We hire out welding equipment to fabrication shops for a few weeks at a time. The robots are moved often, taught by beginners and sometimes crashed. We need a seven-axis arc welding robot on its own pedestal, with wire feeder and torch.

1. We take 400 a year. It is a mid-priced product: cost matters, but breakdowns on hire matter more.
2. Payload is 4 kg at the tool flange, torch included. Reach is 1,435 mm from waist axis to wrist centre.
3. Welds lie 0.8 to 1.1 m above the deck on which the robot stands.
4. With the torch held on the seam, the elbow must be able to swing clear of clamps. The waist turns through at least 300°.
5. Speed is at least 160°/s on the arm's axes and 370°/s on the three wrist axes.
6. Repeatability is ±0.1 mm.
7. No cable may stand outside forearm or wrist where it can snag.
8. It bolts to our transport frames: a 600 mm square deck with four M20 studs on a 470 mm square. The whole weighs 340 kg at most.
9. A robot lifted off its pedestal and put back must find its taught points within 0.5 mm.
10. Our power sources give 350 A at 50 % duty, with 1.2 mm wire. Our cabinets feed 200 V servos, 24 V brakes and 5 V encoders through EN 175301-801 connectors, size 16 B (72 pins) and 10 B (42 pins).
11. It works among spatter and grinding dust.
12. A slow overrun does no damage. A full-speed crash into an end stop costs only cheap parts. Every axis holds when power fails.
13. Axis positions survive three months in store without power.
14. Our depot can change any motor without dismantling the arm.
15. The maker should be an established machine builder with machining, gear cutting, sheet metal, welding and painting, and regular suppliers of castings, forgings, mouldings, extrusions, printed parts, heat treatment and drives.

# The design

**Where the shoulder has to be**

With the tool axis pointing down, the contact tip lies about 450 mm below the wrist centre. Welds at 0.8 to 1.1 m therefore put the wrist centre at 1.25 to 1.55 m. An 800 mm pedestal and a shoulder 430 mm above the base put the shoulder axis at 1.23 m, so the arm works near its greatest horizontal reach.

The shoulder stands 160 mm ahead of the waist. The lower arm is 605 mm long, and the forearm lies 200 mm above the elbow and runs 640 mm to the wrist centre. Stretched, that is 160 + 605 + √(200² + 640²) = 1,435 mm.

**The seventh axis**

A floor track would also let the elbow move while the torch stays put, but it doesn't fit a 600 mm deck. I put a twist axis, J7, in the lower arm between shoulder (J2) and elbow (J3). Turned together with waist and shoulder, it swings the elbow sideways while the torch stays on the seam. The price is a lower arm in two halves, with one more large reducer.

**Cables through the joints**

An outside torch cable is cheaper, but it is the first thing to catch on a clamp. The feeder therefore sits on the elbow, and a torch cable of about 0.7 m runs through J4's 60 mm bore to the torch's coupling, just behind the hollow tool shaft. The forearm is one-sided. A fork would close both flanks round the cable, while an open flank lets it be changed quickly.

J1 and J7 have hollow reducers with a guard tube of 54 mm bore for harness and welding lead. At J2 and J3 the motor lies on the axis, which saves a gear pair, so the harness crosses them outside. J2's conduit flexes harder at the ends of travel than its size should for long life, as on an estimated 56 mm radius against 81. I treat it as a wearing part, with split glands so that it can be changed. The depot must do so between hires, before it can fail, at an interval set by a flexing test. If that is shorter than a hire, it needs a longer loop.

The welding lead is four loose 16 mm² cores, since one thick lead would resist the waist's twist. 350 A at 50 % duty heats like 247 A, or 62 A per core.

**Torque, axis by axis**

The stretched arm with its payload asks an estimated 593 N m at J2 and 146 N m at J3.

- J2: 1,500 W at 2,000 rpm is 7.16 N m. Times 121 and 80 % efficiency, that is 693 N m, which the reducer limits to 600.
- J3: 500 W through the same ratio gives 230 N m.
- J7: with the lower arm level it sees about J3's moment, and it has 160 N m. That is under a tenth in hand on an estimate, so the weighed arm decides whether J7 needs a larger motor.
- J5: 4 kg centred 280 mm out is 11 N m. The wrist, an estimated 3.5 kg at about 130 mm, adds 4.5. The unit is rated at 21.
- J4: with the wrist bent square it sees much the same moment, and is rated at 20 N m.
- J6: its 3.6 N m holds 4 kg centred 90 mm off its axis.
- J1 lifts nothing. Its 245 N m is for acceleration.

Cycloidal reducers carry J1, J2, J7 and J3, because their own main bearings take the arm's tilting moment. The wrist axes use lighter strain wave units. The fastest motor, J6's, turns at 600°/s ÷ 6 × 50 = 5,000 rpm, which is its limit.

**Play in the gears**

The spur pairs have 0.16 mm of play at the pitch circle. At J1 this lies ahead of a 32.54 to 1 reducer: 0.16 / 80 / 32.54 × 1,435 is 0.09 mm at full reach. At the torch tip it is 0.12 mm, and J7's like pair and the reducers' lost motion come on top. Their sum has to be worked out; past ±0.1 mm, J1 and J7 need scissor gears too.

At J4 the spur pair comes last. There 0.16 / 88.5 × 450 would be 0.8 mm at the torch tip with the wrist bent square. J4 and J6 therefore have a sprung scissor gear beside the pinion, which presses on the wheel's opposite flanks. Ground gears set to close centres would reduce the play but not remove it.

**Iron below, aluminium above**

J2 has almost no torque to spare, so the castings beyond it are light. The lower arm's halves, elbow housing, forearm and wrist body are A356-T6. Base and turret load no lifting axis and are ductile iron.

All seven are sand cast and then milled. Die casting tools don't pay at 400 a year, and a weldment would need many joints to enclose the gear and cable rooms that cores form in one go. Sand asks for 1.5° of draft, 3 mm of stock on machined faces, and windows through which the cores are held and cleared.

Flat lids are laser cut, and the three hollow caps are printed in PA12, again to avoid tooling. Gears are 16MnCr5, hobbed and case hardened. The pedestal is a welded box of 6 mm plate on a 540 mm square floor plate, with 22 mm holes for the M20 studs.

**Crashes**

Urethane bumpers take slow overruns at J2, J7, J3 and J5, and J4 has a padded pin. J6 has no hard stop and relies on the controller.

At J1 a hard steel dog meets a 25 mm soft steel pin inside a urethane block. The joint's peak torque, 735 N m at about 185 mm, puts 4 kN on the pin 38 mm above its root, or 100 MPa against a yield of about 225, so it stays straight. A full-speed crash, an estimated 430 J, against the pin's plastic moment of about 590 N m bends it some 40°. It stands in plain sight and is pulled out by its own thread.

The torch sits on a bought shock sensor, insulated from the wrist by a laminate disc and bushes. Every motor has a spring-applied brake.

**Going back to the taught point**

Two 12 mm pins, one round and one diamond, stand 360 mm apart on the pedestal. With at most 0.035 mm of play at each, the robot can turn by 0.035 / 360 to either side, which moves a torch tip 1.9 m out by about 0.18 mm each way, or 0.37 mm from one end of the play to the other. One fixed pin with bolts in clearance holes would leave the angle free.

Every axis also has reamed 4 mm holes that line up at zero, so a changed motor can be referenced with a pin gauge. Two lithium cells in the base keep the encoders' turn counters. Each has its own diode, so either can be changed alone.

**Assembly and service**

The turret is built first: seal, reducer, guard tube and J1 motor, then the base from below. The J2 drive follows, then the shoulder half with J7 already in it. The elbow half drops on, and its nine M10 screws go down through the hood's window. Elbow, roll cartridge, forearm, wrist and torch follow, then the harnesses. Plug pairs at the elbow and in the forearm let elbow and wrist come off on their own. Grease enters each cycloidal reducer on one side and leaves on the other, so new grease drives out the old.

**Check against the brief**

- Volume: met by choice of process. Cost: not costed, so quotes are needed. Breakdowns on hire: not shown; the life of reducers, belt and moving cables has to be worked out.
- Reach: met, 1,435 mm. Payload: to be tested. With 4 kg J2 has only about 1 % in hand on an estimated load, the design's tightest figure.
- Weld height: met; with the wrist centre at 1.55 m, the arm still reaches 1.39 m.
- Elbow swing: with the wrist centre 1.02 m out, 50° of J7's ±90° moves the elbow 0.28 m aside. At full stretch it can't move, so the reach at which it still clears clamps has to be worked out. Waist travel: met, 340°.
- Speeds: met by gearing, 180°/s at the slowest arm axis and 420°/s at the slowest wrist axis. With the arm stretched, though, lifting at 160°/s asks 593 N m × 2.8 rad/s / 0.8, or 2.1 kW, of J2's 1.5 kW motor. In the same way 146 N m asks 0.5 kW of J7's 0.4 kW motor. That is possible only in short moves, and is to be tested. The mean load of a work cycle must be calculated first; above their rating, J2 and J7 need larger motors.
- Repeatability: to be tested.
- Snagging: partly missed. The torch cable lies open along the forearm's inner flank, and the slack that J5 needs stands a few millimetres above the beam. A few centimetres of J6's motor lead also lie open behind the wrist's gearbox. Removable guards must cover both, with room for the slack. Near the ends of J5's ±135° the wrist and J6's motor swing in beside the beam, where the forearm's guard has to stand, so J5's travel must be cut until they clear it. The weight of the guards, of J6's stop and of any larger motor or scissor gear at J7 has to fit within the 7 N m that J2 has in hand. As that load is only estimated, the arm must be weighed with them on; past 600 N m, J2 needs a larger reducer.
- Frame: met, 540 mm on the 600 mm deck, with holes on the 470 mm square. Mass: met by estimate, 300 kg of 340.
- Return to pedestal: 0.40 mm at worst from the pins' play; to be tested, as dirt between the faces would add to it. The pins' heads are g6, so in H7 their play is at most 0.035 mm, which gives 2 × 0.035 / 360 × 1,900 + 0.035 = 0.40 mm. Heads to f7 could have 0.052 mm, which gives 0.60 mm. At the least play, 0.006 mm, the diamond pin's 3 mm lands would take up only 0.006 × 12 / (2 × 3) = 0.012 mm of pitch error in a round hole, so the base has a slot there, in line with the round pin, which takes up 1 mm either way.
- Supply: connectors met, with 35 pins used in each. At 247 A the welding lead's 64 mm² carries 3.9 A/mm²; its heat in a closed sleeve, and the duty that the bought neck and sensor stand, have to be established.
- Maker: not chosen yet. Springs and the battery board need suppliers beyond those listed.
- Spatter and dust: sealed motors, lip seals and closed covers; to be tested.
- Overrun and crash: missed at J6, which has no end stop; to be tested on the other axes. J6 needs a padded stop that trails along, since its 410° of travel pass a full turn; room for it has to be worked out. Bumpers need changing after a crash at speed. Holding without power: brakes on all seven axes; to be tested.
- Three months' storage: to be tested.
- Motor changes: met by layout. Each comes out after its covers, but the arm must be propped first, because the brake leaves with the motor. J6's lead must also be drawn back through the wrist's hollow bend axis. A prop can slip, so at J2, J7 and J3 the arm must hang from a hoist while the motor is out, and the service manual says so. Locking pins would fit at one angle only, and a failed motor can leave the joint at any. The model below doesn't have J6's stop or the cable guards with J5's shorter travel yet, and these hold up its release.

design.py (build123d, millimetres) builds the pieces and their assembly, and ends with product, the parts list, where each made piece names the folder of its shop programs. Its other words: bodies: what moves as one, the first standing still; joins: how the copies of a body hold; joints: a tree, each at 0 in the pose drawn; couples: gears, screws, belts and cables; springs: their two ends; cables: drawn only; order: each copy with the way it comes from, and how far; show: about six seconds of the product at work; stands: false if it is held, hung or bolted down; mounted: what a wall, door or bench holds; yearly: how many are made in a year; spec: the ratings, loads, sizes and flows of such a product; drives: what moves each axis; tools: tool points with their payload; harnesses: wires and cables with their ends, holds and runs, cut to length. Part 1 of 6:

FILE: design.py
"""Seven-axis through-arm arc welding robot, 4 kg payload, 1435 mm reach, on a box pedestal.

Each link is drawn in a frame of its own: x forward, y to the robot's left, z up, with the lower arm upright
and forearm and wrist level. A seat is a place on a face, with its z pointing out of the metal.
"""
import functools
import math
from collections import defaultdict, namedtuple
from contextlib import contextmanager

from build123d import *


FORE, AFT, LEFT, RIGHT, UP, DOWN = (1, 0, 0), (-1, 0, 0), (0, 1, 0), (0, -1, 0), (0, 0, 1), (0, 0, -1)
HERE, FLIP, CENTRE = Location(), Rot(180, 0, 0), [(0, 0)]
Bolts = namedtuple("Bolts", "seat points size length grip")  # seat: the tapped face; grip: what the screws clamp
Cut = namedtuple("Cut", "kind seat points d depth more", defaults=[None])


def seat(at, out, x=None):
    return Location(Plane(origin=at, x_dir=x or (LEFT if abs(out[0]) > 0.9 else FORE), z_dir=out))


def lift(z):
    return Pos(0, 0, z)


def spin(angle):
    return Rot(0, 0, angle)


def polar(radius, angle):
    return radius * math.cos(math.radians(angle)), radius * math.sin(math.radians(angle))


def ring(pcd, count, start=0):
    return [polar(pcd / 2, start + 360 * k / count) for k in range(count)]


def grid(xs, ys):
    return [(x, y) for x in xs for y in ys]


def square(side, r=0):
    return oblong(-side / 2, side / 2, -side / 2, side / 2, r)


def placed(corners, at):
    """Flat corners or points as they lie on a seat."""
    return [(*tuple((at * Pos(x, y)).position)[:2], *r) for x, y, *r in corners]


def oblong(x0, x1, y0, y1, r=0):
    return [(x0, y0, r), (x1, y0, r), (x1, y1, r), (x0, y1, r)]


# ---------------------------------------------------------------- axes
SHOULDER_X, SHOULDER_Z, LOWER_ARM, ELBOW_RISE, FOREARM, WRIST = 160, 430, 605, 200, 640, 220
PEDESTAL_H = 800
POSE = {"J1": 44, "J2": 47, "J7": -35, "J3": -2, "J4": -7, "J5": 68, "J6": -23}
TRAVEL = {"J1": (-170, 170), "J2": (-70, 145), "J7": (-90, 90), "J3": (-72.6, 70), "J4": (-155, 155), "J5": (-135, 135), "J6": (-205, 205)}
BASE = lift(PEDESTAL_H) * spin(-90)
TURRET = BASE * spin(POSE["J1"])
LOWER = TURRET * Pos(SHOULDER_X, 0, SHOULDER_Z) * Rot(0, POSE["J2"], 0)
UPPER = LOWER * spin(POSE["J7"])
ELBOW = UPPER * lift(LOWER_ARM) * Rot(0, POSE["J3"], 0)
ARM = ELBOW * lift(ELBOW_RISE) * Rot(POSE["J4"], 0, 0)
HAND = ARM * Pos(FOREARM, 0, 0) * Rot(0, POSE["J5"], 0)
TOOL = HAND * Rot(POSE["J6"], 0, 0)
ALONG, ACROSS = seat((0, 0, 0), FORE), seat((0, 0, 0), RIGHT)  # sketches in (y, z) with height x; in (x, z) with height -y

# ---------------------------------------------------------------- shop sizes
DRAFT, STOCK, LEAD_IN, SLIP = 1.5, 3, 0.5, 0.03
LARGE_SLIP = 0.12  # large pilots, and those in plastics
EDGE_BREAK, PLATE_BREAK = 0.3, 0.5  # at 45 degrees: on the edges of milled faces and large covers, and on the pedestal's free edges
PITCH = {3: 0.5, 4: 0.7, 5: 0.8, 6: 1, 8: 1.25, 10: 1.5, 16: 2}
CLEAR = {3: 3.4, 4: 4.5, 5: 5.5, 6: 6.6, 8: 9, 10: 11, 16: 18}
HEAD = {3: (5.5, 2.5), 4: (7, 3), 5: (8.5, 4), 6: (10, 5), 8: (13, 6), 10: (16, 8), 16: (24, 14)}  # ISO 4762 head and key
SINK = {3: 6.5, 4: 8, 5: 10, 6: 11, 8: 14, 16: 36}
BUTTON = {4: (7.6, 2.2, 2.5), 5: (9.5, 2.75, 3)}  # ISO 7380 head, height and key
WASHERS = {4: (4.3, 9, 0.8), 5: (5.3, 10, 1), 6: (6.4, 12, 1.6), 8: (8.4, 16, 1.6)}  # ISO 7089
CONICAL_WASHER, STUD_LENGTH = (8.4, 18, 2), 16  # DIN 6796, pressed flat; the M8 studs of the welding lead
KEYWAY = {3: 1.4, 5: 2.3, 6: 2.8}  # DIN 6885 depth in the hub
LID_T, SIDE_T, PRINTED_WALL = 2, 5, 2.5  # covers

# ---------------------------------------------------------------- motors: 200 V AC servos with brake and absolute encoder
Motor = namedtuple("Motor", "watts rpm square length plate corners pilot pcd screw shaft reach collar key grams")  # rpm: rated
MOTORS = {
    "J1": Motor(800, 2000, 100, 129, 10, 132, 95, 115, 8, 19, 39, 10, 6, 4400),
    "J2": Motor(1500, 2000, 130, 158, 12, 164, 110, 145, 8, 22, 45, 6, 6, 8200),
    "J7": Motor(400, 3000, 80, 112, 8, 104, 70, 90, 5, 14, 39, 10, 5, 2400),
    "J3": Motor(500, 2000, 100, 140, 10, 132, 95, 115, 8, 19, 39, 6, 6, 4300),
    "J4": Motor(150, 3000, 60, 88, 6, 80, 50, 70, 4, 8, 22, 4, 3, 900),
    "J5": Motor(150, 3000, 40, 108, 6, 54, 30, 46, 4, 8, 26, 4, 3, 680),
    "J6": Motor(50, 3000, 40, 92, 6, 54, 30, 46, 4, 8, 20, 4, 3, 530),
}
BRAKE_FROM, ENCODER_FROM, PILOT_H, TOP_RPM = 0.58, 0.84, 3, 5000  # shares of the length; pilot height; highest speed
# Sealed, screw-locked plugs; the two smallest motors come with potted leads instead. turn: from pointing at the flange
Outlet = namedtuple("Outlet", "power encoder height apart turn", defaults=[0])
OUTLETS = {"J1": Outlet("M12 power 6", "M12 8", 20, 22), "J2": Outlet("M17 6", "M12 8", 23, 22, 90), "J7": Outlet("M12 power 6", "M12 8", 20, 22),
           "J3": Outlet("M12 power 6", "M12 8", 20, 22), "J4": Outlet("M12 power 6", "M8 8", 20, 18), "J5": Outlet("lead", "lead", 12, 13), "J6": Outlet("lead", "lead", 12, 13)}

# ---------------------------------------------------------------- gearing
Gear = namedtuple("Gear", "module teeth z0 z1")
CENTRE_GEAR = Gear(1.5, 107, 73, 87)
PINIONS = {"J1": Gear(1.5, 29, 72, 88), "J7": Gear(1.5, 22, 72, 88), "J4": Gear(1.5, 50, 117, 125), "J6": Gear(1, 60, 184, 189)}
WHEELS = {"J1": CENTRE_GEAR, "J7": CENTRE_GEAR, "J4": Gear(1.5, 118, 118, 132), "J6": Gear(1, 100, 184.5, 193.5)}
CENTRES = {axis: gear.module * (gear.teeth + WHEELS[axis].teeth) / 2 for axis, gear in PINIONS.items()}
BACKLASH = 0.08  # off each tooth; the flanks are hobbed and not ground
# J4 and J6 mesh without play. Each pinion carries a scissor gear, wound on by one tooth against springs that lie in pockets of both,
# so the two press opposite flanks of the wheel: with 21 N m at J4 and 3.8 N m at J6, more than these joints' rated torques.
# A pin through both holds the wind until they are in mesh; that of J4 is drawn out through the drain hole.
Circlip = namedtuple("Circlip", "shaft t groove band lug")  # DIN 471
Coil = namedtuple("Coil", "wire outer turns fitted")
Scissor = namedtuple("Scissor", "name width circlip beyond coil count radius")  # beyond: what stands out of the journal
SCISSORS = {"J4": Scissor("Roll", 7.5, Circlip(40, 1.75, 37.5, 4.4, 6), 6, Coil(1, 6, 5, 10), 6, 27),
            "J6": Scissor("Tool", 4.5, Circlip(28, 1.5, 26.6, 3.2, 4.7), 4, Coil(0.8, 5, 4.5, 8), 4, 21)}
END_FLOAT, SETTING_HOLE = 0.1, 2.5
# Two-stage cycloidal reducers; z runs from the carrier's face to the crank gears. sun and crank: teeth of the first stage
Cycloid = namedtuple("Cycloid", "ratio torque flange body pilot bore flange_from flange_to length case_bolts carrier_bolts carrier_screw module sun crank motor_z grams")
HOLLOW = Cycloid(32.54, 490, 222, 182, 150, 66, 22, 44, 56, ring(204, 8, 22.5), [xy for turn in (-20, 0, 20) for xy in ring(104, 3, turn)], 10, 1.25, 61, 37, 112, 14600)
GREASE_WAY, GREASE_WAY_D = [polar(HOLLOW.module * (HOLLOW.sun + HOLLOW.crank) / 2, 75)], 6  # through the hollow carrier, beside a crank
REDUCERS = {
    "J1": HOLLOW,
    "J2": Cycloid(121, 600, 183, 156, 130, 42, 26, 44, 58, ring(169, 16, 11.25), ring(84, 9), 10, 1, 19, 57, -36, 8900),
    "J7": HOLLOW,
    "J3": Cycloid(121, 412, 159, 135, 112, 38, 26, 42, 54, ring(147, 16, 11.25), ring(72, 9), 8, 0.75, 22, 66, -32, 6300),
}
CASE_SCREW, CASE_PINS, CRANK_D, CAM_D, THROW = {"J2": 8, "J3": 6}, 40, 12, 22, 1.3
CARRIER_SPIGOT, CRANK_T, TUBE_D, TUBE_BORE, TUBE_FLANGE, TUBE_FLANGE_T, CABLE_HOLE = 4, 8, 60, 54, 82, 3, 72
CENTRE_BEARING, CENTRE_BEARING_Z, TUBE_SEAL, TUBE_SEAL_Z, SLEEVE_PILOT = (70, 90, 10), 89, (60, 80, 8), 100, 80
GEAR_ROOM, END_WASHER = 176, (26, 3)  # the tips of the crank gears sweep 171.25
PINION_ROOM, PINION_ROOM_FLOOR, PINION_WALL = 52, HOLLOW.length + 6, 8
CASE_GROOVE = (HOLLOW.body - 3.2, 50, 52.65)  # for the O-ring on a hollow reducer's spigot
WAIST_Z, TWIST_Z, SHOULDER_Y, ELBOW_Y, WAIST_MOTOR_ANGLE = 62, 342, -40, -24, 135
CASE_AT = {"J1": lift(WAIST_Z) * spin(WAIST_MOTOR_ANGLE), "J2": seat((0, SHOULDER_Y, 0), RIGHT),
           "J7": seat((0, 0, TWIST_Z), DOWN, AFT), "J3": seat((0, ELBOW_Y, LOWER_ARM), RIGHT)}
CARRIER_AT = {"J1": lift(WAIST_Z) * spin(195), "J2": seat((SHOULDER_X, SHOULDER_Y, SHOULDER_Z), RIGHT, DOWN),
              "J7": CASE_AT["J7"] * spin(30), "J3": seat((0, ELBOW_Y, 0), RIGHT, AFT)}
# Strain wave gearheads; z runs from the mounting face to the output
Gearhead = namedtuple("Gearhead", "size ratio torque flange plate pcd screw pilot length back output output_pcd output_screw grams")
GEARHEADS = {"J4": Gearhead(17, 30, 8.8, 99, 8, 90, 4, 80, 32, 16, 40, 27, 4, 760), "J6": Gearhead(11, 30, 2.2, 62, 5, 54, 3, 40, 14, 24, 24, 15, 3, 190)}
ROLL_AXIS, ROLL_MOTOR_ANGLE, RING_BACK, RING_FRONT = lift(ELBOW_RISE) * ALONG, -17.5, 80, 168
GEARBOX_BACK, GEARBOX_FRONT, GEAR_COVER_FRONT = 172, 196, 212
GEARHEAD_SEAL = GEARHEADS["J4"].pilot, 1.5
MESH_ANGLE = {"J4": ROLL_MOTOR_ANGLE, "J6": -90}
MESH_AT = {"J4": ROLL_AXIS * spin(MESH_ANGLE["J4"]), "J6": ALONG * spin(MESH_ANGLE["J6"])}
GEARHEAD_AT = {"J4": MESH_AT["J4"] * Pos(CENTRES["J4"], 0, RING_BACK), "J6": MESH_AT["J6"] * Pos(CENTRES["J6"], 0, GEARBOX_BACK)}
# Hollow strain wave unit, size 17, and its HTD 3M belt
BEND_UNIT_AT, BEND_RATIO, BEND_SHAFT = seat((FOREARM, -68, 0), LEFT), 50, 24
BEND_FLANGE, BEND_FLANGE_T, BEND_BODY, BEND_DEPTH, BEND_OUTPUT, BEND_OUTPUT_Z, BEND_INPUT, BEND_INPUT_Z, BEND_BORE = 84, 7, 64, 28.5, 54, 20, 32, -35.5, 19
BELT_PITCH, BELT_TEETH, BELT_W, BELT_Y, BELT_CENTRES, BELT_SLOPE, PULLEY_TEETH = 3, 280, 6, -102, 362.2, -7, (32, 45)
BELT_LAND, BELT_BACK, BELT_TOOTH = 0.38, 0.8, 1.15
BEND_MOTOR_X, BEND_MOTOR_Z = FOREARM - polar(BELT_CENTRES, BELT_SLOPE)[0], -polar(BELT_CENTRES, BELT_SLOPE)[1]
WEB_Y, MOTOR_PLATE_T = -90, 4
MOTOR_AT = {
    "J1": CASE_AT["J1"] * Pos(CENTRES["J1"], 0, HOLLOW.motor_z) * FLIP * spin(-90),
    "J2": CARRIER_AT["J2"] * lift(REDUCERS["J2"].motor_z),
    "J7": CASE_AT["J7"] * Pos(CENTRES["J7"], 0, HOLLOW.motor_z) * FLIP * spin(90),
    "J3": CARRIER_AT["J3"] * lift(REDUCERS["J3"].motor_z),
    "J4": GEARHEAD_AT["J4"] * lift(-GEARHEADS["J4"].back) * spin(90),
    "J5": seat((BEND_MOTOR_X, WEB_Y, BEND_MOTOR_Z), RIGHT),
    "J6": GEARHEAD_AT["J6"] * lift(-GEARHEADS["J6"].back) * spin(-90),
}

# ---------------------------------------------------------------- pedestal
PEDESTAL_TOP, PEDESTAL_TOP_T, COLUMN, COLUMN_T = 390, 22, 380, 6
# The top is faced and reamed in one setting after welding. Its middle, under the base's floor, stays raw and takes the clamps
PEDESTAL_MIDDLE, PEDESTAL_CLAMPS = 180, ring(200, 4, 45)
FLOOR_PLATE, FLOOR_PLATE_T, ANCHOR_PITCH, ANCHOR_HOLE = 540, 15, 470, 22

# ---------------------------------------------------------------- base
BASE_H, FOOT_PITCH, FOOT_H, DECK_UNDER, BOX_BACK, BATTERY_TOP, BATTERY_FLOOR, FLOOR_RECESS = 135, 300, 25, 46, -300, 158, 124, 7
BASE_DRUM = [(0, -STOCK), (172, -STOCK), (171.3, 21, 4), (162.5, 25, 5), (159.5, BASE_H + STOCK), (0, BASE_H + STOCK)]
FOOT = [(120, -62), (175, -46, 60), (253, -40, 39), (253, 40, 39), (175, 46, 60), (120, 62)]
FOOT_RIB = [(24, 150, 216, 32, 42), (64, 150, 158, 35, 41)]  # z, from and to along the foot, from and to across it
CONNECTOR_BOX, CONNECTOR_BOX_H = oblong(BOX_BACK - 5.8, -110, -103, 103, 10), 126
BATTERY_X = -255  # behind the waist stop
BATTERY_BOX = oblong(BATTERY_X - 37, BATTERY_X + 37, -97, 97, 10)
BASE_WELL = [(0, 69), (86, 69), (96, 57, 4), (151, 57, 8), (151, BASE_H + 10), (0, BASE_H + 10)]
BASE_CELLAR = [(0, -10), (148, -10), (148, 21), (152, 25), (152, DECK_UNDER - STOCK, 8), (0, DECK_UNDER - STOCK)]
BOX_MOUTH, BOX_ROOM, CABLE_TUNNEL = oblong(-86, 86, 12, 112, 12), oblong(-93, 93, 8, 112, 10), oblong(-70, 70, 12, 42, 8)
BATTERY_ROOM, BATTERY_SHAFT = oblong(BATTERY_X - 30, BATTERY_X + 30, -80, 80, 8), oblong(BATTERY_X - 26, BATTERY_X + 27, -52, 52, 10)

# ---------------------------------------------------------------- turret
TURRET_UNDER, TURRET_FLOOR, TURRET_TOP, TURRET_SIDE, DISC_R, DISC_FACE = 137, WAIST_Z + HOLLOW.motor_z, 272, -182, 93, -64
TURRET_FLANGE = [(0, 103), (117, 103), (119, TURRET_UNDER - STOCK), (175, TURRET_UNDER - STOCK), (175, 160, 7), (163, 166, 8), (156, 212, 30), (100, 226), (0, 230)]
TURRET_DRUM = [(104, 40), (40, 157, 70), (-86, 156, 70), (-171, 71, 70), (-173, 0), (-171, -70, 110), (-72, -160, 110), (60, -150, 40), (106, 0)]
TURRET_ROOM = [(28, 62), (84, 62, 4), (36, 150, 63), (-83, 149, 63), (-164, 68, 63), (-166, 0), (-164, -67, 103), (-70, -152, 103), (28, -145, 10)]
TURRET_DOME_ROOM = [(0, TURRET_FLOOR + STOCK), (153, TURRET_FLOOR + STOCK, 5), (149, 206, 20), (99, 218), (0, 222)]
TURRET_GROOVE = [(122, 124), (123.5, 164, 6), (150, 164, 6), (166, 151, 4), (167, 124)]
TURRET_WEB = oblong(110, 190, -38, 38)  # it bridges the groove behind the waist dog
PINION_LOBE = [(0, -PINION_WALL), (PINION_ROOM / 2 + PINION_WALL, -PINION_WALL, 6), (PINION_ROOM / 2 + PINION_WALL + 1, 16), (0, 16)]  # it closes the gear case
TURRET_BOX = [(-66, 165, 12), (48, 165, 20), (114, 208, 20), (114, TURRET_TOP + 8, 8), (-66, TURRET_TOP + 8, 8)]
TURRET_BOX_ROOM = [(-48, 184, 10), (40, 184, 10), (98, 222, 10), (98, 258, 8), (-48, 258, 8)]
TURRET_SIDE_COVER = [(-61, 170, 8), (46, 170, 16), (109, 211, 16), (109, 271, 5), (-61, 271, 5)]
# Rows of a flowing body: station, from and to along the mould's pull, from and to across it, corner radii
UPRIGHT = [(150, -63, 54, 44, 170, (14, 24)), (260, -63, 58, 44, 200, (14, 24)), (330, -63, 61, 50, 225, (14, 24)), (342, -63, 42, 53, 229, (14, 20)),
           (360, -63, 24, 57, 235, (14, 14)), (388, -63, 11, 64, 243, (14, 8)), (425, -62, 6, 72, 248, (14, 5))]
UPRIGHT_ROOM = [(TURRET_FLOOR + STOCK, -55, 47, 20, 168, 12), (255, -55, 50, 20, 190, 12), (262, -55, 50, 53, 192, 12), (324, -55, 52, 58, 214, 12)]
SHOULDER_DISC = [(0, -11), (DISC_R, -8, 6), (DISC_R + 1, 0), (DISC_R - 1, STOCK - DISC_FACE), (0, STOCK - DISC_FACE)]
SHOULDER_STOP = [(95, 210), (175, 210, 6), (137, 270, 6), (95, 270)]

# ---------------------------------------------------------------- lower arm, shoulder half
ARM_SIDE, LOWER_BOX_UNDER, LOWER_BOX_TOP, TWIST_RIM = -168, 140, 286, 336
LOWER_HUB = [(0, 81), (94, 81), (94, 102, 5), (80, 112, 20), (62, 122, 30), (0, 125)]
LOWER_BEAM = [(0, -86, 86, -116, -86, 10), (60, -90, 90, -120, -74, 10), (110, -90, 90, -121, -69, 10), (150, -89, 89, -121, -69, 10)]
LOWER_BOX = oblong(ARM_SIDE - 5, -67, LOWER_BOX_UNDER - 5, LOWER_BOX_TOP + 5, 6)
LOWER_BOX_HALF, LOWER_CHEEK = 91, [(-110, 26), (-124, 28, 10), (-158, 66, 70), (-166, 115, 100), (-166, 150), (-110, 150)]
KNEE = [(144, -12, 8, -110, -50, 6), (154, -38, 26, -110, -6, 20), (175, -48, 54, -110, 38, 34), (205, -51, 82, -110, 64, 46), (245, -51, 88, -110, 76, 48)]
KNEE_ROOM = [(163, -35, 22, -112, -2, 16), (180, -40, 46, -112, 30, 26), (205, -43, 70, -112, 53, 36), (228, -43, 76, -112, 60, 38)]
TWIST_HOUSING = [(0, 208), (100, 230, 12), (120, 258, 10), (135, 266, 4), (135, 282, 4), (120, 286, 5), (118, TWIST_RIM + STOCK), (0, TWIST_RIM + STOCK)]
TWIST_MOTOR_BOSS = oblong(-52, 52, 223, 290, 10)
LOWER_ROOM, LOWER_WINDOW = oblong(-80, 80, 154, 266, 12), oblong(-72, 72, 160, 266, 12)
LOWER_COVER = oblong(-86, 86, 143, 283, 8)
NICHE_TOP, NICHE_BACK, NICHE_WALL = 212, -122, 7  # the conduit ends high in a niche behind the cover, which gives it the length that J2 asks
NICHE, NICHE_WALLS = oblong(-4, 72, 120, NICHE_TOP - 2, 6), oblong(-4 - NICHE_WALL, 95, 120, NICHE_TOP + 10, 12)

# ---------------------------------------------------------------- lower arm, elbow half
UPPER_UNDER, UPPER_FLOOR, HOOD_TOP, UPPER_BOX_TOP, UPPER_BOX_HALF, HOOD_SLOPE = TWIST_Z - CARRIER_SPIGOT, 360, 502, 520, 62, 18
UPPER_RING = [(0, UPPER_UNDER - STOCK), (115, UPPER_UNDER - STOCK), (114, 350, 5), (102, 355, 12), (92, 385, 60), (60, 420), (0, 424)]
TWIST_DOG = [(100, 334), (120.5, 334), (120.5, 295), (160, 295, 3), (160, 318, 5), (133, 358, 10), (90, 362)]
DOG_ANGLE, DOG_W, BUMPER_H = 31, 40, 14
HOOD = [(345, -100, 98, -96, 100, (70, 88)), (400, -116, 86, -96, 97, (50, 66)), (HOOD_TOP + STOCK, -128, 72, -96, 68, (30, 42))]
HOOD_ROOM = [(UPPER_FLOOR + STOCK, -88, 80, -84, 80, (58, 70)), (400, -105, 75, -84, 74, (40, 54)), (HOOD_TOP - 10, -116, 63, -84, 44, (22, 32))]
HOOD_WINDOW, HOOD_LID = oblong(-104, 58, -60.5, 36, 24), oblong(-120, 69, -63.5, 52, 26)
SLOPE_AT = seat((-26, 76, 438), (0, *polar(1, HOOD_SLOPE)))
SLOPE_WINDOW, SLOPE_LID = oblong(-44, 44, -40, 34, 12), oblong(-60, 60, -57, 50, 12)
UPPER_BOX = oblong(ARM_SIDE - 5, -68, UPPER_UNDER - 5, UPPER_BOX_TOP + 5, 6)
UPPER_BEAM = [(500, -60, 60, -116, -69, 10), (545, -68, 68, -106, -67, 10), (LOWER_ARM, -80, 80, -96, -67, 10)]
UPPER_HUB = [(0, 63), (82, 63), (82, 84, 5), (70, 93, 20), (54, 101, 30), (0, 104)]
UPPER_ROOM, UPPER_WINDOW, UPPER_COVER = oblong(-53, 53, 364, 504, 12), oblong(-43, 43, 364, 498, 12), oblong(-57, 57, 342, 517, 8)

# ---------------------------------------------------------------- elbow housing
RING_R, LOBE_R, LOBE_AT, ELBOW_SIDE, ELBOW_BOX_UNDER, ELBOW_HUB_FACE, SHELF_Z = 118, 52, 136, -149, 140, -48, 128
ELBOW_HUB = [(0, -15), (79, -12, 5), (81, 0), (79.5, STOCK - ELBOW_HUB_FACE), (0, STOCK - ELBOW_HUB_FACE)]
ELBOW_NECK = [(10, -44, 10, -74, 76, 8), (70, -44, 26, -52, 112, 12), (SHELF_Z + STOCK, -46, 46, -40, 158, 14)]
NECK_POCKET = [(-32, 80, 6), (25, 80, 20), (72, 44, 8), (104, 84, 8), (84, 103, 8), (-32, 103, 6)]
ELBOW_BOX = [(6, ELBOW_BOX_UNDER - 7, 10), (RING_FRONT + 1, ELBOW_BOX_UNDER - 7, 10), (RING_FRONT + 1, 316, 10), (52, 316, 10), (6, 235, 30)]
ELBOW_STOP = [(96, 140), (106, 46, 3), (144, 34.4, 3), (160, 140)]
RING_PAD, RING_STEP, RING_HOLES_AT, RING_HOLES = oblong(146, 164, 308, 321, 2), oblong(128, 163, 308, 319, 2), lift(313.5), grid((100,), (-25, 25))
ELBOW_BOX_ROOM = [(24, 154, 10), (151, 154, 10), (151, 298, 10), (63, 298, 10), (24, 230, 20)]
ELBOW_COVER = [(11, 141, 8), (164, 141, 8), (164, 311, 8), (55, 311, 8), (11, 234, 26)]
ROLL_PLATE_R, ROLL_PLATE_T, ROLL_ROOM, ROLL_ROOM_FLOOR = 112, 6, 184, 100
ROLL_BEARING, ROLL_BEARING_X, ROLL_FRONT_SEAL, ROLL_BACK_SEAL, ROLL_BORE = (80, 165, 22), 138, (110, 130, 8), (70, 90, 10), 60

# ---------------------------------------------------------------- forearm
FOREARM_ROOT, FOREARM_WALL, TIP_R, BEAM_INSIDE, SIDE_TAPER = 176, 190, 47, -73, 3.5
FOREARM_NECK = [(0, FOREARM_ROOT - STOCK), (72, FOREARM_ROOT - STOCK), (72, 186, 3), (67, 192, 8), (67, 206, 30), (76, 240), (0, 240)]
FOREARM_SIDE = [(228, -80, 10), (314, -80, 60), (410, -45, 120), (560, -40, 400), (FOREARM - 20, -TIP_R, 100), (FOREARM + TIP_R, -TIP_R, TIP_R),
                (FOREARM + TIP_R, TIP_R, TIP_R), (FOREARM - 30, TIP_R, 400), (450, 56, 400), (350, 75, 200), (228, 75, 10), (226, 0, 400)]
FOREARM_END = [(-160, -83), (78, -83, 80), (78, 78, 80), (-160, 78)]
FOREARM_SCOOP = [(318, 100), (346, -46, 46), (445, BEAM_INSIDE, 150), (720, BEAM_INSIDE), (720, 100)]
FOREARM_CHIN, FOREARM_RAKE = [(238, 100), (256, -20, 70), (370, BEAM_INSIDE, 150), (720, BEAM_INSIDE), (720, 100)], (-42, 34)
FOREARM_HOLLOW, FOREARM_MOUTH = [(-72, -71, 14), (69, -71, 66), (69, 67, 66), (-72, 67, 14)], [(-56, -62, 10), (68, -62, 24), (68, 66, 65), (-46, 66, 14)]
FOREARM_LUG_ANGLE, FOREARM_LUG = 45, oblong(-56, 13, -17, 17, 4)
FOREARM_PAD_AT = ALONG * spin(FOREARM_LUG_ANGLE) * seat((81, 0, 236), FORE, UP)
FOREARM_THROAT = [(0, 160), (27, 160), (27, FOREARM_WALL + STOCK), (57, FOREARM_WALL + STOCK, 2), (58, 245), (0, 245)]
BELT_ROOM = [(240, -72, 8), (313, -72, 52), (409, -38, 120), (560, -33, 400), (FOREARM - 20, -40, 100), (FOREARM + 40, -40, 40),
             (FOREARM + 40, 40, 40), (FOREARM - 30, 40, 400), (450, 49, 400), (350, 67, 200), (240, 67, 8)]
FOREARM_COVER_AT = Pos(FOREARM, -119, 0) * spin(SIDE_TAPER) * Pos(-FOREARM, 0, 0) * ACROSS

# ---------------------------------------------------------------- wrist
WRIST_R, WRIST_OUTSIDE, WRIST_INSIDE = 46, -72, -38
WRIST_ARM = [(-WRIST_R, -WRIST_R, WRIST_R), (60, -WRIST_R, 200), (GEARBOX_FRONT + STOCK, -38), (GEARBOX_FRONT + STOCK, 38), (60, WRIST_R, 200), (-WRIST_R, WRIST_R, WRIST_R)]
WRIST_COVER = [(-44, -44, 44), (60, -44, 200), (124, -40, 14), (124, 40, 14), (60, 44, 200), (-44, 44, 44)]
WRIST_CHANNEL, WRIST_COVER_H = oblong(52, 150, -28, 28, 12), 11
GEARBOX_R, GEARBOX_LOBE = 60, [(-52, -20), (-39, -119, 24), (39, -119, 24), (52, -20)]
GEARBOX_RIM = [(-40, 22), (-40, 38, 4), (-20, 51, 8), (22, 50, 8), (51, 21, 8), (51, -20, 2), (44, -20, 2), (44, 18, 6), (19, 43, 6), (-18, 44, 6)]  # it guards the cable coupling
GEARBOX_RIM_H, WRIST_TAP_AT = 8, seat((177, 57, -12), LEFT)
TOOL_BACK_BEARING, TOOL_FRONT_BEARING, TOOL_SEAL, TOOL_BORE, GEAR_ROOM_FLOOR = (50, 65, 7), (60, 78, 10), (60, 72, 4), 40, 182
COVER_PILOT, COVER_PILOT_H, SHIM_T = 105, 1.5, 0.4  # the shim is picked from 0.3 to 0.6 to take out the end play
TOOL_FLANGE_D, TOOL_FLANGE_BACK = 90, 213
MOTOR_COVER, MOTOR_COVER_X = [(-37, -114, 8), (37, -114, 8), (39, -70, 8), (26, -55, 8), (-26, -55, 8), (-39, -70, 8)], (47, 132)

# ---------------------------------------------------------------- screws
FOOT_BOLTS = Bolts(HERE, ring(FOOT_PITCH * math.sqrt(2), 4, 45), 16, 45, FOOT_H + 3)
# A round and a diamond pin put a robot back on its pedestal where it was taught. The diamond enters a slot, 12 H7 wide and in line with the round pin,
# which takes up 1 mm of pitch error either way
FOOT_PIN, FOOT_PIN_ANGLE, FOOT_PIN_LAND, DIAMOND_LAND = (12, 30), 45, 5, 3
FOOT_PINS = ring(360, 2, FOOT_PIN_ANGLE)
FOOT_SLOT_AT, FOOT_SLOT = Pos(*FOOT_PINS[1]) * spin(FOOT_PIN_ANGLE) * lift(FOOT_PIN[1] / 2) * FLIP, (-7, 7, -6, 6)
FLOOR_BOLTS = Bolts(lift(FLOOR_RECESS) * FLIP, ring(310, 4, 45), 4, 10, LID_T)
PANEL_AT, PANEL = seat((BOX_BACK, 0, 62), AFT, RIGHT), oblong(-98, 98, -60, 60, 6)
PANEL_BOLTS = Bolts(PANEL_AT, grid((-92, 92), (-46, 46)) + grid((-32, 32), (-55, 55)), 4, 12, SIDE_T)
BATTERY_LID_BOLTS = Bolts(lift(BATTERY_TOP), grid((BATTERY_X - 26, BATTERY_X + 26), (-87, 87)), 4, 10, LID_T)
BOARD, BOARD_T, BOARD_HOLE, BOARD_LIFT, BOARD_AT = oblong(-27, 27, -74, 74, 3), 1.6, 3.2, 6, Pos(BATTERY_X, 0, BATTERY_FLOOR)
BOARD_BOLTS, BOARD_PLUG = Bolts(BOARD_AT, grid((-20, 20), (-66, 66)), 3, 14, BOARD_LIFT + BOARD_T), (20, 0)
CELL_X, CELL_PLUS_Y = (-16.5, 1.5), 26  # two AA holders
WEEP_HOLES = ring(256, 4, 45)  # they drain the reducer's well
TURRET_LID = [(41, 154, 56), (-85, 154, 68), (-169, 70, 68), (-171, 0), (-169, -69, 108), (-71, -158, 108), (41, -150, 8)]
TURRET_LID_BOLTS = Bolts(lift(TURRET_TOP), [(31, 85), (-12, 146), (-161, -25), (-116, -107), (-20, -147), (31, -100)], 5, 12, SIDE_T)
TURRET_SIDE_BOLTS = Bolts(ACROSS * lift(-TURRET_SIDE), [(-54, 178), (43, 177), (102, 215), (103, 265), (25, 265), (-54, 265)], 5, 12, SIDE_T)
MOTOR_CAP_AT, MOTOR_CAP, MOTOR_CAP_H = MOTOR_AT["J1"] * FLIP * lift(TURRET_TOP + SIDE_T - TURRET_FLOOR), oblong(-55, 77, -55, 55, 18), 32
MOTOR_CAP_BOLTS = Bolts(MOTOR_CAP_AT, [(-61, -20), (83, -20)], 4, 8, 3.5)
LOWER_COVER_BOLTS = Bolts(ACROSS * lift(-ARM_SIDE), grid((-79, 79), (151, 213, 275)), 4, 12, SIDE_T)
UPPER_COVER_BOLTS = Bolts(ACROSS * lift(-ARM_SIDE), grid((-50, 50), (351, 430, 509)), 4, 12, SIDE_T)
HOOD_LID_BOLTS = Bolts(lift(HOOD_TOP), [(64, -30), (63, 22), (-18, 44), (-112, 22), (-112, -30)], 5, 10, LID_T)
SLOPE_LID_BOLTS = Bolts(SLOPE_AT, grid((-52, 52), (-47, 40)), 5, 10, LID_T)
# Hard stops. J1: a dog in the turret's rim meets a pin on the connector box 2 degrees past either end. The pin's urethane block takes a slow overrun.
# A crash bends the soft pin over in its slot, in plain sight; it is drawn upward by its thread, with nothing else taken off
WAIST_PIN, WAIST_PIN_AT, WAIST_PIN_DEPTH, WAIST_PIN_SLOT, WAIST_BUFFER = (25, 80), Pos(-192, 0, 107), 34, (-13.5, 13.5, -34, 34), (29, 35, 26)
WAIST_BUFFER_AT, WAIST_PIN_THREAD = WAIST_PIN_AT * lift(15), (16, 24)
WAIST_PIN_BOSS = [(-42, 120), (-42, 99, 8), (-20, 62, 8), (20, 62, 8), (42, 99, 8), (42, 120)]
WAIST_DOG_AT, WAIST_DOG_T, WAIST_DOG_HALF, WAIST_DOG_FOOT = Pos(153, 0, TURRET_UNDER + 1), 15, 28, 12
WAIST_DOG = [(x, side * y, r) for side in (-1, 1) for x, y, r in [(0, WAIST_DOG_HALF, 5), (WAIST_DOG_FOOT, WAIST_DOG_HALF, 0), (WAIST_DOG_FOOT, 9, 3), (38, 9, 0)][::-side]]
WAIST_DOG_BOLTS = Bolts(WAIST_DOG_AT * seat((0, 0, WAIST_DOG_T / 2), FORE), grid((-20, 20), (0,)), 8, 30, WAIST_DOG_FOOT)
# J4: the forearm's lug meets a padded pin on the roll plate 5 degrees past either end
ROLL_PIN, ROLL_PIN_AT = (25, 20), ROLL_AXIS * spin(180 + FOREARM_LUG_ANGLE) * Pos(86, 0, RING_FRONT + ROLL_PLATE_T)
# J7: a dog meets a bumper on its block 3 degrees past either end
STOP_BLOCK, STOP_BLOCK_H, STOP_BUMPER_AT = oblong(-54, 0, -10, 10), 30, seat((0, 0, 20), FORE)
STOP_BLOCKS = [spin(90 + side * (DOG_ANGLE + TRAVEL["J7"][1] + 3)) * Pos(143, side * (DOG_W / 2 + BUMPER_H), LOWER_BOX_TOP) * spin(-90 * side) for side in (-1, 1)]
STOP_BLOCK_BOLTS = Bolts(HERE, [(-30, 0), (-45, 0)], 6, 40, STOP_BLOCK_H)
STOP_HEEL = placed([(STOP_BLOCK[0][0], y) for y in (-10, 10)], STOP_BLOCKS[0])
STOP_STRUT = [(side * x, y) for side in (1, -1) for x, y in [(STOP_HEEL[0][0], ARM_SIDE + 2), *STOP_HEEL][::side]]  # it backs both blocks
STOP_STRUT_BOLTS = Bolts(lift(LOWER_BOX_TOP), grid((-20, 0, 20), (-156,)), 6, 20, 8)
ELBOW_COVER_BOLTS = Bolts(ACROSS * lift(-ELBOW_SIDE), [(17, 148), (157, 148), (158, 226), (157, 304), (59, 304), (17, 228)], 4, 12, SIDE_T)
ROLL_PLATE_BOLTS = Bolts(ROLL_AXIS * lift(RING_FRONT), ring(200, 8, 15), 5, 16, ROLL_PLATE_T)
ROLL_BEARING_BOLTS = Bolts(ROLL_AXIS * lift(ROLL_BEARING_X + ROLL_BEARING[2]) * FLIP, ring(148, 10), 5, 25, 16.6)
ROLL_WHEEL_BOLTS = Bolts(ALONG * lift(ROLL_BEARING_X) * FLIP, ring(97, 10), 5, 30, ROLL_BEARING_X - WHEELS["J4"].z0)
FOREARM_BOLTS = Bolts(ALONG * lift(ROLL_BEARING_X + ROLL_BEARING[2]), ROLL_WHEEL_BOLTS.points, 5, 40, 30)
FOREARM_DOWEL = [polar(48.5, 18)]
FOREARM_COVER_BOLTS = Bolts(FOREARM_COVER_AT, [(238, 65), (238, -70), (355, 66), (355, -57), (475, 48.5), (475, -35), (595, 40), (595, -37), (679, 0)], 4, 10, LID_T)
MOTOR_HATCH, WEB_WINDOW, MOTOR_PLATE = oblong(-35, 24, -22, 22, 4), oblong(244, 274, -64, -28, 12), oblong(-22, 38, -36, 21, 5)
MOTOR_PLATE_BOLTS, BELT_TAKE_UP = Bolts(MOTOR_AT["J5"], [(-14, -30), (20, -30), (31, -2)], 4, 12, MOTOR_PLATE_T), 4
BEND_UNIT_BOLTS = Bolts(BEND_UNIT_AT, ring(74, 12), 3, 14, BEND_FLANGE_T)
BEND_PULLEY_BOLTS = Bolts(BEND_UNIT_AT * lift(BEND_INPUT_Z) * FLIP, ring(25.5, 6), 3, 6, 2.5)
WRIST_AT = Pos(-FOREARM, 0, 0) * BEND_UNIT_AT
WRIST_WEB, WRIST_TUBE_FLANGE = 5, 1.2
WRIST_BOLTS = Bolts(WRIST_AT * lift(BEND_OUTPUT_Z), ring(40, 12), 3, 10, WRIST_WEB + WRIST_TUBE_FLANGE)
WRIST_COVER_BOLTS = Bolts(seat((0, WRIST_INSIDE, 0), LEFT), [(-37, 0), (60, -36), (60, 36)], 4, 10, 3)
GEAR_COVER_BOLTS = Bolts(ALONG * lift(GEARBOX_FRONT), [polar(56.3, angle) for angle in (-20, 50, 130, 200)], 3, 16, 10)
PILLARS, PILLAR_FOOT = grid((-31, 31), (-99,)), GEARBOX_BACK - 2
LOBE_BOLTS = Bolts(ALONG * lift(GEARBOX_FRONT), PILLARS, 4, 20, 10)
MOTOR_COVER_BOLTS = Bolts(ALONG * lift(MOTOR_COVER_X[0] + 3) * Rot(0, 180, 0), PILLARS, 4, 10, 3)
TOOL_FLANGE_BOLTS = Bolts(ALONG * lift(TOOL_FLANGE_BACK + 2), ring(50, 6), 4, 12, WRIST - TOOL_FLANGE_BACK - 2)
TORCH_MOUNT_BOLTS, TOOL_DOWEL = Bolts(ALONG * lift(WRIST), ring(80, 6, 30), 4, 12, 6), [(40, 0)]
SENSOR_X, SENSOR_END = 258, 330
# A disc, and a bush on each screw, part the shock sensor from the earthed wrist
Bush = namedtuple("Bush", "bore outside length flange flange_t")
MOUNT_FRONT, MOUNT_WALL, SENSOR_BUSH = SENSOR_X - 3, 6, Bush(4.2, 5.8, 8, 9, 1.5)
SENSOR_BOLTS = Bolts(ALONG * lift(SENSOR_X) * FLIP, ring(44, 4, 45), 4, 20, SENSOR_X - MOUNT_FRONT + MOUNT_WALL + SENSOR_BUSH.flange_t)
FEEDER_SHELF, SHELF_T, INSULATOR, INSULATOR_T = oblong(-218, 34, -46, 46, 8), 8, oblong(-210, -40, -44, 44), 16
SHELF_BOLTS = Bolts(lift(SHELF_Z), grid((-24, 20), (-28, 28)), 8, 20, SHELF_T)
INSULATOR_BOLTS = Bolts(lift(SHELF_Z + SHELF_T), grid((-198, -52), (-32, 32)), 6, 25, INSULATOR_T)
FEEDER_BOLTS = Bolts(lift(SHELF_Z + SHELF_T + INSULATOR_T), [(-174, 31), (-174, -31), (-96, -31)], 6, 16, 4)


def motor_bolts(axis):
    m = MOTORS[axis]
    return Bolts(MOTOR_AT[axis] * FLIP, ring(m.pcd, 4, 45), m.screw, {8: 25, 5: 20, 4: 12}[m.screw] - 2 * (axis == "J5"), m.plate)


def carrier_bolts(axis):
    r = REDUCERS[axis]
    grip = {"J1": WAIST_Z - DECK_UNDER, "J7": UPPER_FLOOR - TWIST_Z}.get(axis, -r.motor_z / 2)
    return Bolts(CARRIER_AT[axis] * FLIP, r.carrier_bolts, r.carrier_screw, {10: 35, 8: 30}[r.carrier_screw], grip)


def case_bolts(axis):
    r = REDUCERS[axis]
    if r is HOLLOW:
        return Bolts(CASE_AT[axis] * lift(r.flange_to) * FLIP, r.case_bolts, 10, 40, r.flange_to - r.flange_from)
    return Bolts(CASE_AT[axis] * lift(r.flange_to), r.case_bolts, CASE_SCREW[axis], *{"J2": (30, 18), "J3": (25, 16)}[axis])


def gearhead_bolts(axis):
    g = GEARHEADS[axis]
    return Bolts(GEARHEAD_AT[axis] * FLIP, ring(g.pcd, 4), g.screw, {4: 16, 3: 10}[g.screw], g.plate)


def clip_bolt(name):
    if name == "post":
        return Bolts(CLIP_POST_AT, CENTRE, 4, 40, CLIP_POST[2] + 2 * CLIP_BAND)
    return Bolts(CLIPS[name].seat, CENTRE, 4, 8, 2 * CLIP_BAND)


def flank_play(axis):
    """The angle from the middle of a pinion's play to the wheel's flank."""
    return math.degrees(2 * BACKLASH / PINIONS[axis].module / PINIONS[axis].teeth)


def pinion_phase(axis):
    """How a pinion stands against its wheel's flank."""
    pinion, wheel = PINIONS[axis].teeth, WHEELS[axis].teeth
    return spin((180 - (POSE[axis] - MESH_ANGLE[axis]) * wheel) / pinion + flank_play(axis))


def pinion_bolts(axis):
    g = GEARHEADS[axis]
    return Bolts(GEARHEAD_AT[axis] * lift(g.length) * pinion_phase(axis), ring(g.output_pcd, 6), g.output_screw, *{"J4": (35, 26.5), "J6": (10, 6)}[axis])


CENTRE_GEAR_BOLTS = Bolts(lift(CENTRE_GEAR.z0), ring(104, 6), 5, 14, 8)

# ---------------------------------------------------------------- fittings: the link that carries each, its seat and its size
Fitting = namedtuple("Fitting", "body seat size")
BRACKET_FOOT, BRACKET_LEG, BRACKET_W, BRACKET_T, BRACKET_R, BRACKET_HOLES = 52, 78, 24, 6, 14, (35, 55)
BRACKETS = {"turret": TURRET_SIDE_BOLTS.seat * Pos(44, 238, SIDE_T) * spin(146), "lower arm": LOWER_COVER_BOLTS.seat * Pos(-30, 181, SIDE_T) * spin(180)}
BRACKET_BOLTS = {body: Bolts(at, [(-42, 0), (-29, 0)], 5, 12, BRACKET_T) for body, at in BRACKETS.items()}
CLIP_BAND, CLIP_W = 1.5, 12
CLIP_POST, CLIP_POST_AT = (4.3, 12, 30), seat((RING_BACK, -11, 298), AFT)  # its clip takes the arch's weight off the feeder's lug
CLIPS = {
    "base": Fitting("base", seat((-104, 40, DECK_UNDER - 2), DOWN, AFT) * spin(30), 17),
    "base lead": Fitting("base", seat((-104, -40, DECK_UNDER - 2), DOWN, AFT) * spin(-30), 21),
    "turret": Fitting("turret", seat((16, -85, 222), UP, AFT), 17),
    "turret lead": Fitting("turret", seat((-56, -95, 218), UP, FORE), 21),
    "turret hose": Fitting("turret", BRACKETS["turret"] * seat((BRACKET_T, 0, BRACKET_HOLES[0]), FORE, UP) * spin(-20), 21),
    "arm hose": Fitting("lower arm", BRACKETS["lower arm"] * seat((BRACKET_T, 0, BRACKET_HOLES[1]), FORE, UP) * spin(15), 21),
    "upper lead": Fitting("upper arm", UPPER_COVER_BOLTS.seat * Pos(4, 496, SIDE_T) * spin(-20), 21),
    "elbow lead": Fitting("elbow", ELBOW_COVER_BOLTS.seat * Pos(118, 232, SIDE_T) * spin(25), 21),
    "post": Fitting("elbow", CLIP_POST_AT * lift(CLIP_POST[2]), 19),
    "elbow": Fitting("elbow", seat((RING_BACK, 45, 150), AFT, UP), 13),
    "neck": Fitting("elbow", seat((-12, 40, 94), LEFT, AFT) * spin(45), 8),
    "beam": Fitting("forearm", seat((285, -96, -16), RIGHT) * spin(150), 9),
    "web": Fitting("forearm", seat((305, -94, -44), RIGHT, DOWN), 6),
    "tip": Fitting("forearm", seat((505, -108, -26), RIGHT, UP), 6),
    "wrist": Fitting("wrist", seat((95, WRIST_OUTSIDE + 9, 14), LEFT, DOWN), 6),
}
FOREARM_CLIPS = [name for name, clip in CLIPS.items() if clip.body == "forearm"]
# Glands and conduits are of the split kind: the plugs go through the bare tapped holes, and the halves then close round the harness
Gland = namedtuple("Gland", "name thread body bore")
CONDUIT_GLAND, LEAD_GLAND, TRUNK_GLAND = Gland("Conduit gland M32", 32, 41, 23.5), Gland("Lead gland", 25, 33, 7.5), Gland("Trunk gland", 25, 33, 13)
GUARD_GLAND = Gland("Guard gland", 32, 41, 14)  # over J3 the bundle has a spiral guard, which bends tighter than a conduit
GLAND_H, GLAND_THREAD, CONDUIT = 16, 10, "conduit 17"  # slim and of soft polyurethane, to bear the bend
GLANDS = {
    "turret": Fitting("turret", seat((70, -155, TURRET_BOX_ROOM[-1][1]), DOWN), CONDUIT_GLAND),  # under the box's roof
    "J2": Fitting("turret", seat((140, 58, 300), LEFT), LEAD_GLAND),
    "lower arm": Fitting("lower arm", seat((44, -146, NICHE_TOP), DOWN), CONDUIT_GLAND),
    "J7": Fitting("lower arm", seat((2 - LOWER_BOX_HALF, -125, 205), AFT), LEAD_GLAND),
    "upper arm": Fitting("upper arm", seat((-30, -140, UPPER_BOX_TOP), UP), GUARD_GLAND),
    "elbow": Fitting("elbow", seat((52, -127, ELBOW_BOX_UNDER), DOWN), GUARD_GLAND),
    "trunk": Fitting("elbow", seat((46, -98, 215), LEFT), TRUNK_GLAND),
}
GLANDS_TAPPED_FROM_BEHIND = {"trunk": 9, "turret": TURRET_TOP - TURRET_BOX_ROOM[-1][1]}  # the wall's thickness
# Each grommet sits in a notch that opens along its x, so the cover comes off sideways and the lead stays in place
GROMMET_NOTCH, GROMMET_THROAT, GROMMET_TAIL, GROMMET_BORE = 40, 26, 38, 28
GROMMETS = {"turret": Fitting("turret", TURRET_SIDE_BOLTS.seat * Pos(-24, 208) * spin(-90), 38), "lower arm": Fitting("lower arm", LOWER_COVER_BOLTS.seat * Pos(-48, 242) * spin(180), 38),
            "upper arm": Fitting("upper arm", UPPER_COVER_BOLTS.seat * Pos(-5, 395) * spin(-90), 53)}  # size: depth of the notch
# These are met 3 degrees past the ends of J2, J3 and J5, but J2's forward one 1 degree past
BUMPERS = {"J2": Fitting("lower arm", seat((LOWER_BOX_HALF - 1, -98, 168), FORE), 36), "J3": Fitting("upper arm", seat((UPPER_BOX_HALF - 1, -98, 497), FORE), 36),
           "J2 back": Fitting("lower arm", seat((-88, -96, 72), AFT, UP), 36), "J3 back": Fitting("upper arm", seat((-62, -88, 535), AFT, UP), 36),
           "J5": Fitting("forearm", seat((555, BEAM_INSIDE - 1, 0), LEFT), 22)}
SHOULDER_BUMPER_H = 21  # taller, so that it catches the lowered arm 2 degrees short of the waist dog
SHOULDER_BACK_AT = ACROSS.inverse() * Pos(SHOULDER_X, 0, SHOULDER_Z) * Rot(0, TRAVEL["J2"][0] - 3, 0) * BUMPERS["J2 back"].seat * lift(BUMPER_H - 1)
ELBOW_BACK_AT = ACROSS.inverse() * Rot(0, 3 - TRAVEL["J3"][0], 0) * lift(-LOWER_ARM) * BUMPERS["J3 back"].seat * lift(BUMPER_H - 2)
SHOULDER_BACK_STOP = [(46, 262, 6), (106, 262, 6), *placed([(-18, 0, 6), (18, 0, 6)], SHOULDER_BACK_AT)]
ELBOW_BACK_DEPTH = 46  # of the finger that stops the stretched elbow, along the bumper's push
ELBOW_BACK_STOP, ELBOW_BACK_WEB = (placed(corners, ELBOW_BACK_AT * Rot(90, 0, 0))
                                   for corners in (oblong(-19, 19, 0, ELBOW_BACK_DEPTH, 6), [(-20, -4, 7), (20, -28, 7), (50, -1, 7), (75, 50, 7), (-20, ELBOW_BACK_DEPTH + 1, 7)]))
Plug = namedtuple("Plug", "d pitch length collar ring")  # DIN 908, on a DIN 7603 A ring
GREASE_PLUG, WAIST_PLUG = Plug(8, 1, 8, 12, (8.2, 11.4, 1)), Plug(12, 1.5, 12, 17, (12.2, 15.4, 1.5))

# Each cycloidal reducer lies between its nipple and its drain, so new grease drives the old through it
NIPPLES = {  # size: depth of the grease way, where it goes on behind the thread
    "J1": Fitting("turret", spin(WAIST_MOTOR_ANGLE) * seat((169, 0, 161), FORE), 44), "J2": Fitting("lower arm", seat((40, -120, -25), RIGHT), 0),
    "J7": Fitting("lower arm", spin(-45) * seat((121, 0, 274), FORE), 38), "J3": Fitting("upper arm", seat((30, -99, LOWER_ARM + 25), RIGHT), 0),
    "J4": Fitting("elbow", MESH_AT["J4"] * seat((LOBE_AT + LOBE_R - 2, 0, 130), FORE), 24)}
ROLL_DRAIN_AT = MESH_AT["J4"] * Pos(CENTRES["J4"] + SCISSORS["J4"].radius, 0, RING_FRONT)
TWIST_WAY_AT, TWIST_WAY_DEPTH = CARRIER_AT["J7"] * Pos(*GREASE_WAY[0]), 9
DRAINS = {
    "J2": Fitting("turret", seat((SHOULDER_X - DISC_R + 2, -14, SHOULDER_Z), AFT), 40), "J3": Fitting("elbow", seat((-78, -2, 0), AFT), 33),  # on the motors' side
    "J7": Fitting("upper arm", spin(75) * seat((104, 0, TWIST_Z + TWIST_WAY_DEPTH), FORE), 44),  # over the carrier's grease way
    "J7 sump": Fitting("lower arm", spin(45) * seat((121, 0, 274), FORE), 38), "J4": Fitting("elbow", ROLL_DRAIN_AT * lift(-4), 26)}
WAIST_DRAIN_AT, WAIST_DRAIN_WAY = seat((0, -142, 54), RIGHT), 81  # J1's grease goes down through the reducer and leaves at the base's side
TOOL_GREASE_AT = [ALONG * spin(28) * seat((GEARBOX_R - 1, 0, 189), FORE), seat((189, -43, -CENTRES["J6"]), RIGHT)]  # J6's inlet and outlet, shut by set screws
# Zero references: two reamed holes on one side of a joint and one on the other, which line up for a three-pin gauge at the joint's zero
Gauged = namedtuple("Gauged", "body seat points")
PIN_PAIR, ZERO_PIN, ZERO_DEPTH = grid((-6, 6), (0,)), 4, 6
ZERO_HOLES = {
    "J1": (Gauged("base", seat((0, -158, 120), RIGHT), PIN_PAIR), Gauged("turret", seat((0, -173, 146), RIGHT), CENTRE)),
    "J2": (Gauged("turret", seat((SHOULDER_X - DISC_R + 2, -52, SHOULDER_Z), AFT, UP), PIN_PAIR), Gauged("lower arm", seat((-92, -92, 0), AFT), CENTRE)),
    "J7": (Gauged("lower arm", seat((116.5, 0, 328), FORE), PIN_PAIR), Gauged("upper arm", seat((112.5, 0, 344), FORE), CENTRE)),
    "J3": (Gauged("elbow", seat((-78, -38, 0), AFT, UP), PIN_PAIR), Gauged("upper arm", seat((-80, -74, LOWER_ARM), AFT), CENTRE)),
    "J4": (Gauged("elbow", seat((156, 0, 319), UP, LEFT), PIN_PAIR), Gauged("forearm", seat((182, 0, 70), UP), CENTRE)),
    "J5": (Gauged("forearm", seat((FOREARM - 4, -81, TIP_R - 1.5), UP), PIN_PAIR), Gauged("wrist", seat((6, -48, WRIST_R - 1.5), UP), CENTRE))}
TOOL_ZERO = [(-40, 0)]  # J6: one pin goes through torch mount and tool flange into the gear cover
LOBE_RIB_AT, LOBE_RIB, PLATE_RIB_AT, PLATE_RIB_FROM, RIB_HALF = ROLL_DRAIN_AT * spin(-25), (-40, -12), spin(-8) * lift(RING_FRONT + ROLL_PLATE_T), 76, 6
# Button screws blank the threads for the user's cable clamps
SPARE_BOLTS = {"lower arm": Bolts(seat((LOWER_BOX_HALF - 1, -75, 168), FORE), grid((0,), (-5, 5)), 4, 8, 0),
               "upper arm": Bolts(seat((112, 12, 344), FORE), CENTRE, 4, 8, 0)}
HOLE_PLUG_AT, HOLE_PLUG = Pos(119, -119, 311), 26
# Bulkhead housings of the heavy-duty sizes 16 B and 10 B (EN 175301-801), with inserts for 1.6 mm crimp contacts; on the rear panel
Socket = namedtuple("Socket", "at size flange screws cutout columns")
SOCKETS, SOCKET_ROWS = {"power": Socket(Pos(-28, -29), 16, 113, 103, 86, 12), "signal": Socket(Pos(-38, 29), 10, 93, 83, 65, 7)}, 6
SOCKET_FLANGE_W, SOCKET_SCREWS_W, SOCKET_CUTOUT_W, SOCKET_H, SOCKET_DEPTH = 43.4, 32, 35, 29, 12
Bulkhead = namedtuple("Bulkhead", "point d pitch outside inside bore")
BULKHEADS = {"terminal": Bulkhead((62, -22), 24, 1.5, 30, 22, 13), "gas": Bulkhead((32, 22), 14, 1, 16, 22, 6), "feeder": Bulkhead((64, 26), 20, 1, 18, 20, 14)}
TONGUE_FACE = -5.5  # off centre, so that the stud passes the panel and the lock nut
TERMINAL_STUD_AT = seat((0, TONGUE_FACE, -BULKHEADS["terminal"].inside - 12), LEFT, DOWN)
EARTH_STUD, TOOTHED_WASHER, EARTH_LUG_T = (5, 10), (5.3, 10, 0.6), 1
EARTH_BOLTS = {body: Bolts(at, CENTRE, *EARTH_STUD, EARTH_LUG_T + TOOTHED_WASHER[2])  # on bare spot faces of the castings
               for body, at in (("base", seat((-108, 2, DECK_UNDER - 2), DOWN, AFT)), ("upper arm", seat((-30, -152, 440), RIGHT, UP)))}
# Every earth wire has a clamp of its own on a bar behind the rear panel; toothed washers under its feet bond the panel
EARTH_WAYS, EARTH_PITCH, EARTH_BAR_W, EARTH_BAR_H = 11, 7, 10, 22
EARTH_BAR_BOLTS = Bolts(PANEL_AT * Pos(-30, 0, -TOOTHED_WASHER[2]), grid((-45, 45), (0,)), 5, 12, SIDE_T + TOOTHED_WASHER[2])
BASE_STUD_AT, LUG_T = PANEL_AT * Pos(*BULKHEADS["terminal"].point, SIDE_T) * TERMINAL_STUD_AT, 2


# ---------------------------------------------------------------- machined features
def bore(at, d, floor, mouth, cored=0, fit=False):
    """A round pocket on the z of at. A fit is H7 and has a lead-in."""
    return Cut("bore", at * lift(floor) * (HERE if mouth > floor else FLIP), CENTRE, d, abs(mouth - floor), (cored, fit))


def flat(at, x0, x1, y0, y1, stock=10, cutter=50):
    return Cut("flat", at, (x0, x1, y0, y1), cutter, stock)


def drilled(at, points, d, depth):
    return Cut("hole", at, points, d, depth)


def reamed(at, points, d, depth):
    return Cut("ream", at, points, d, depth)


def ream_stock(d):
    return 0.2 if d <= 13 else 0.5


def thread(at, points, size, depth, pitch=None):
    return Cut("tap", at, points, size, depth, pitch or PITCH[size])


def spot(at, d, height=8, points=CENTRE):
    return Cut("sink", at, points, d, height)


def tapped(bolts):
    return thread(bolts.seat, bolts.points, bolts.size, bolts.length - bolts.grip + 2 * PITCH[bolts.size])


def cleared(bolts):
    return drilled(bolts.seat * lift(bolts.grip), bolts.points, CLEAR[bolts.size], bolts.grip + STOCK + 1)


def sunk(bolts, height):
    return spot(bolts.seat * lift(bolts.grip), SINK[bolts.size], height, bolts.points)


def ribbed(at, start, end, x0, x1, half):
    """Faces x0 to x1 and leaves the stock standing as a rib from start to end."""
    fields = [(x0, x1, RIB_HALF, half), (x0, x1, -half, -RIB_HALF), (x0, start, -40, 40)] + [(end, x1, -40, 40)] * (end < x1)
    return [flat(at, *field, 2 * STOCK) for field in fields]
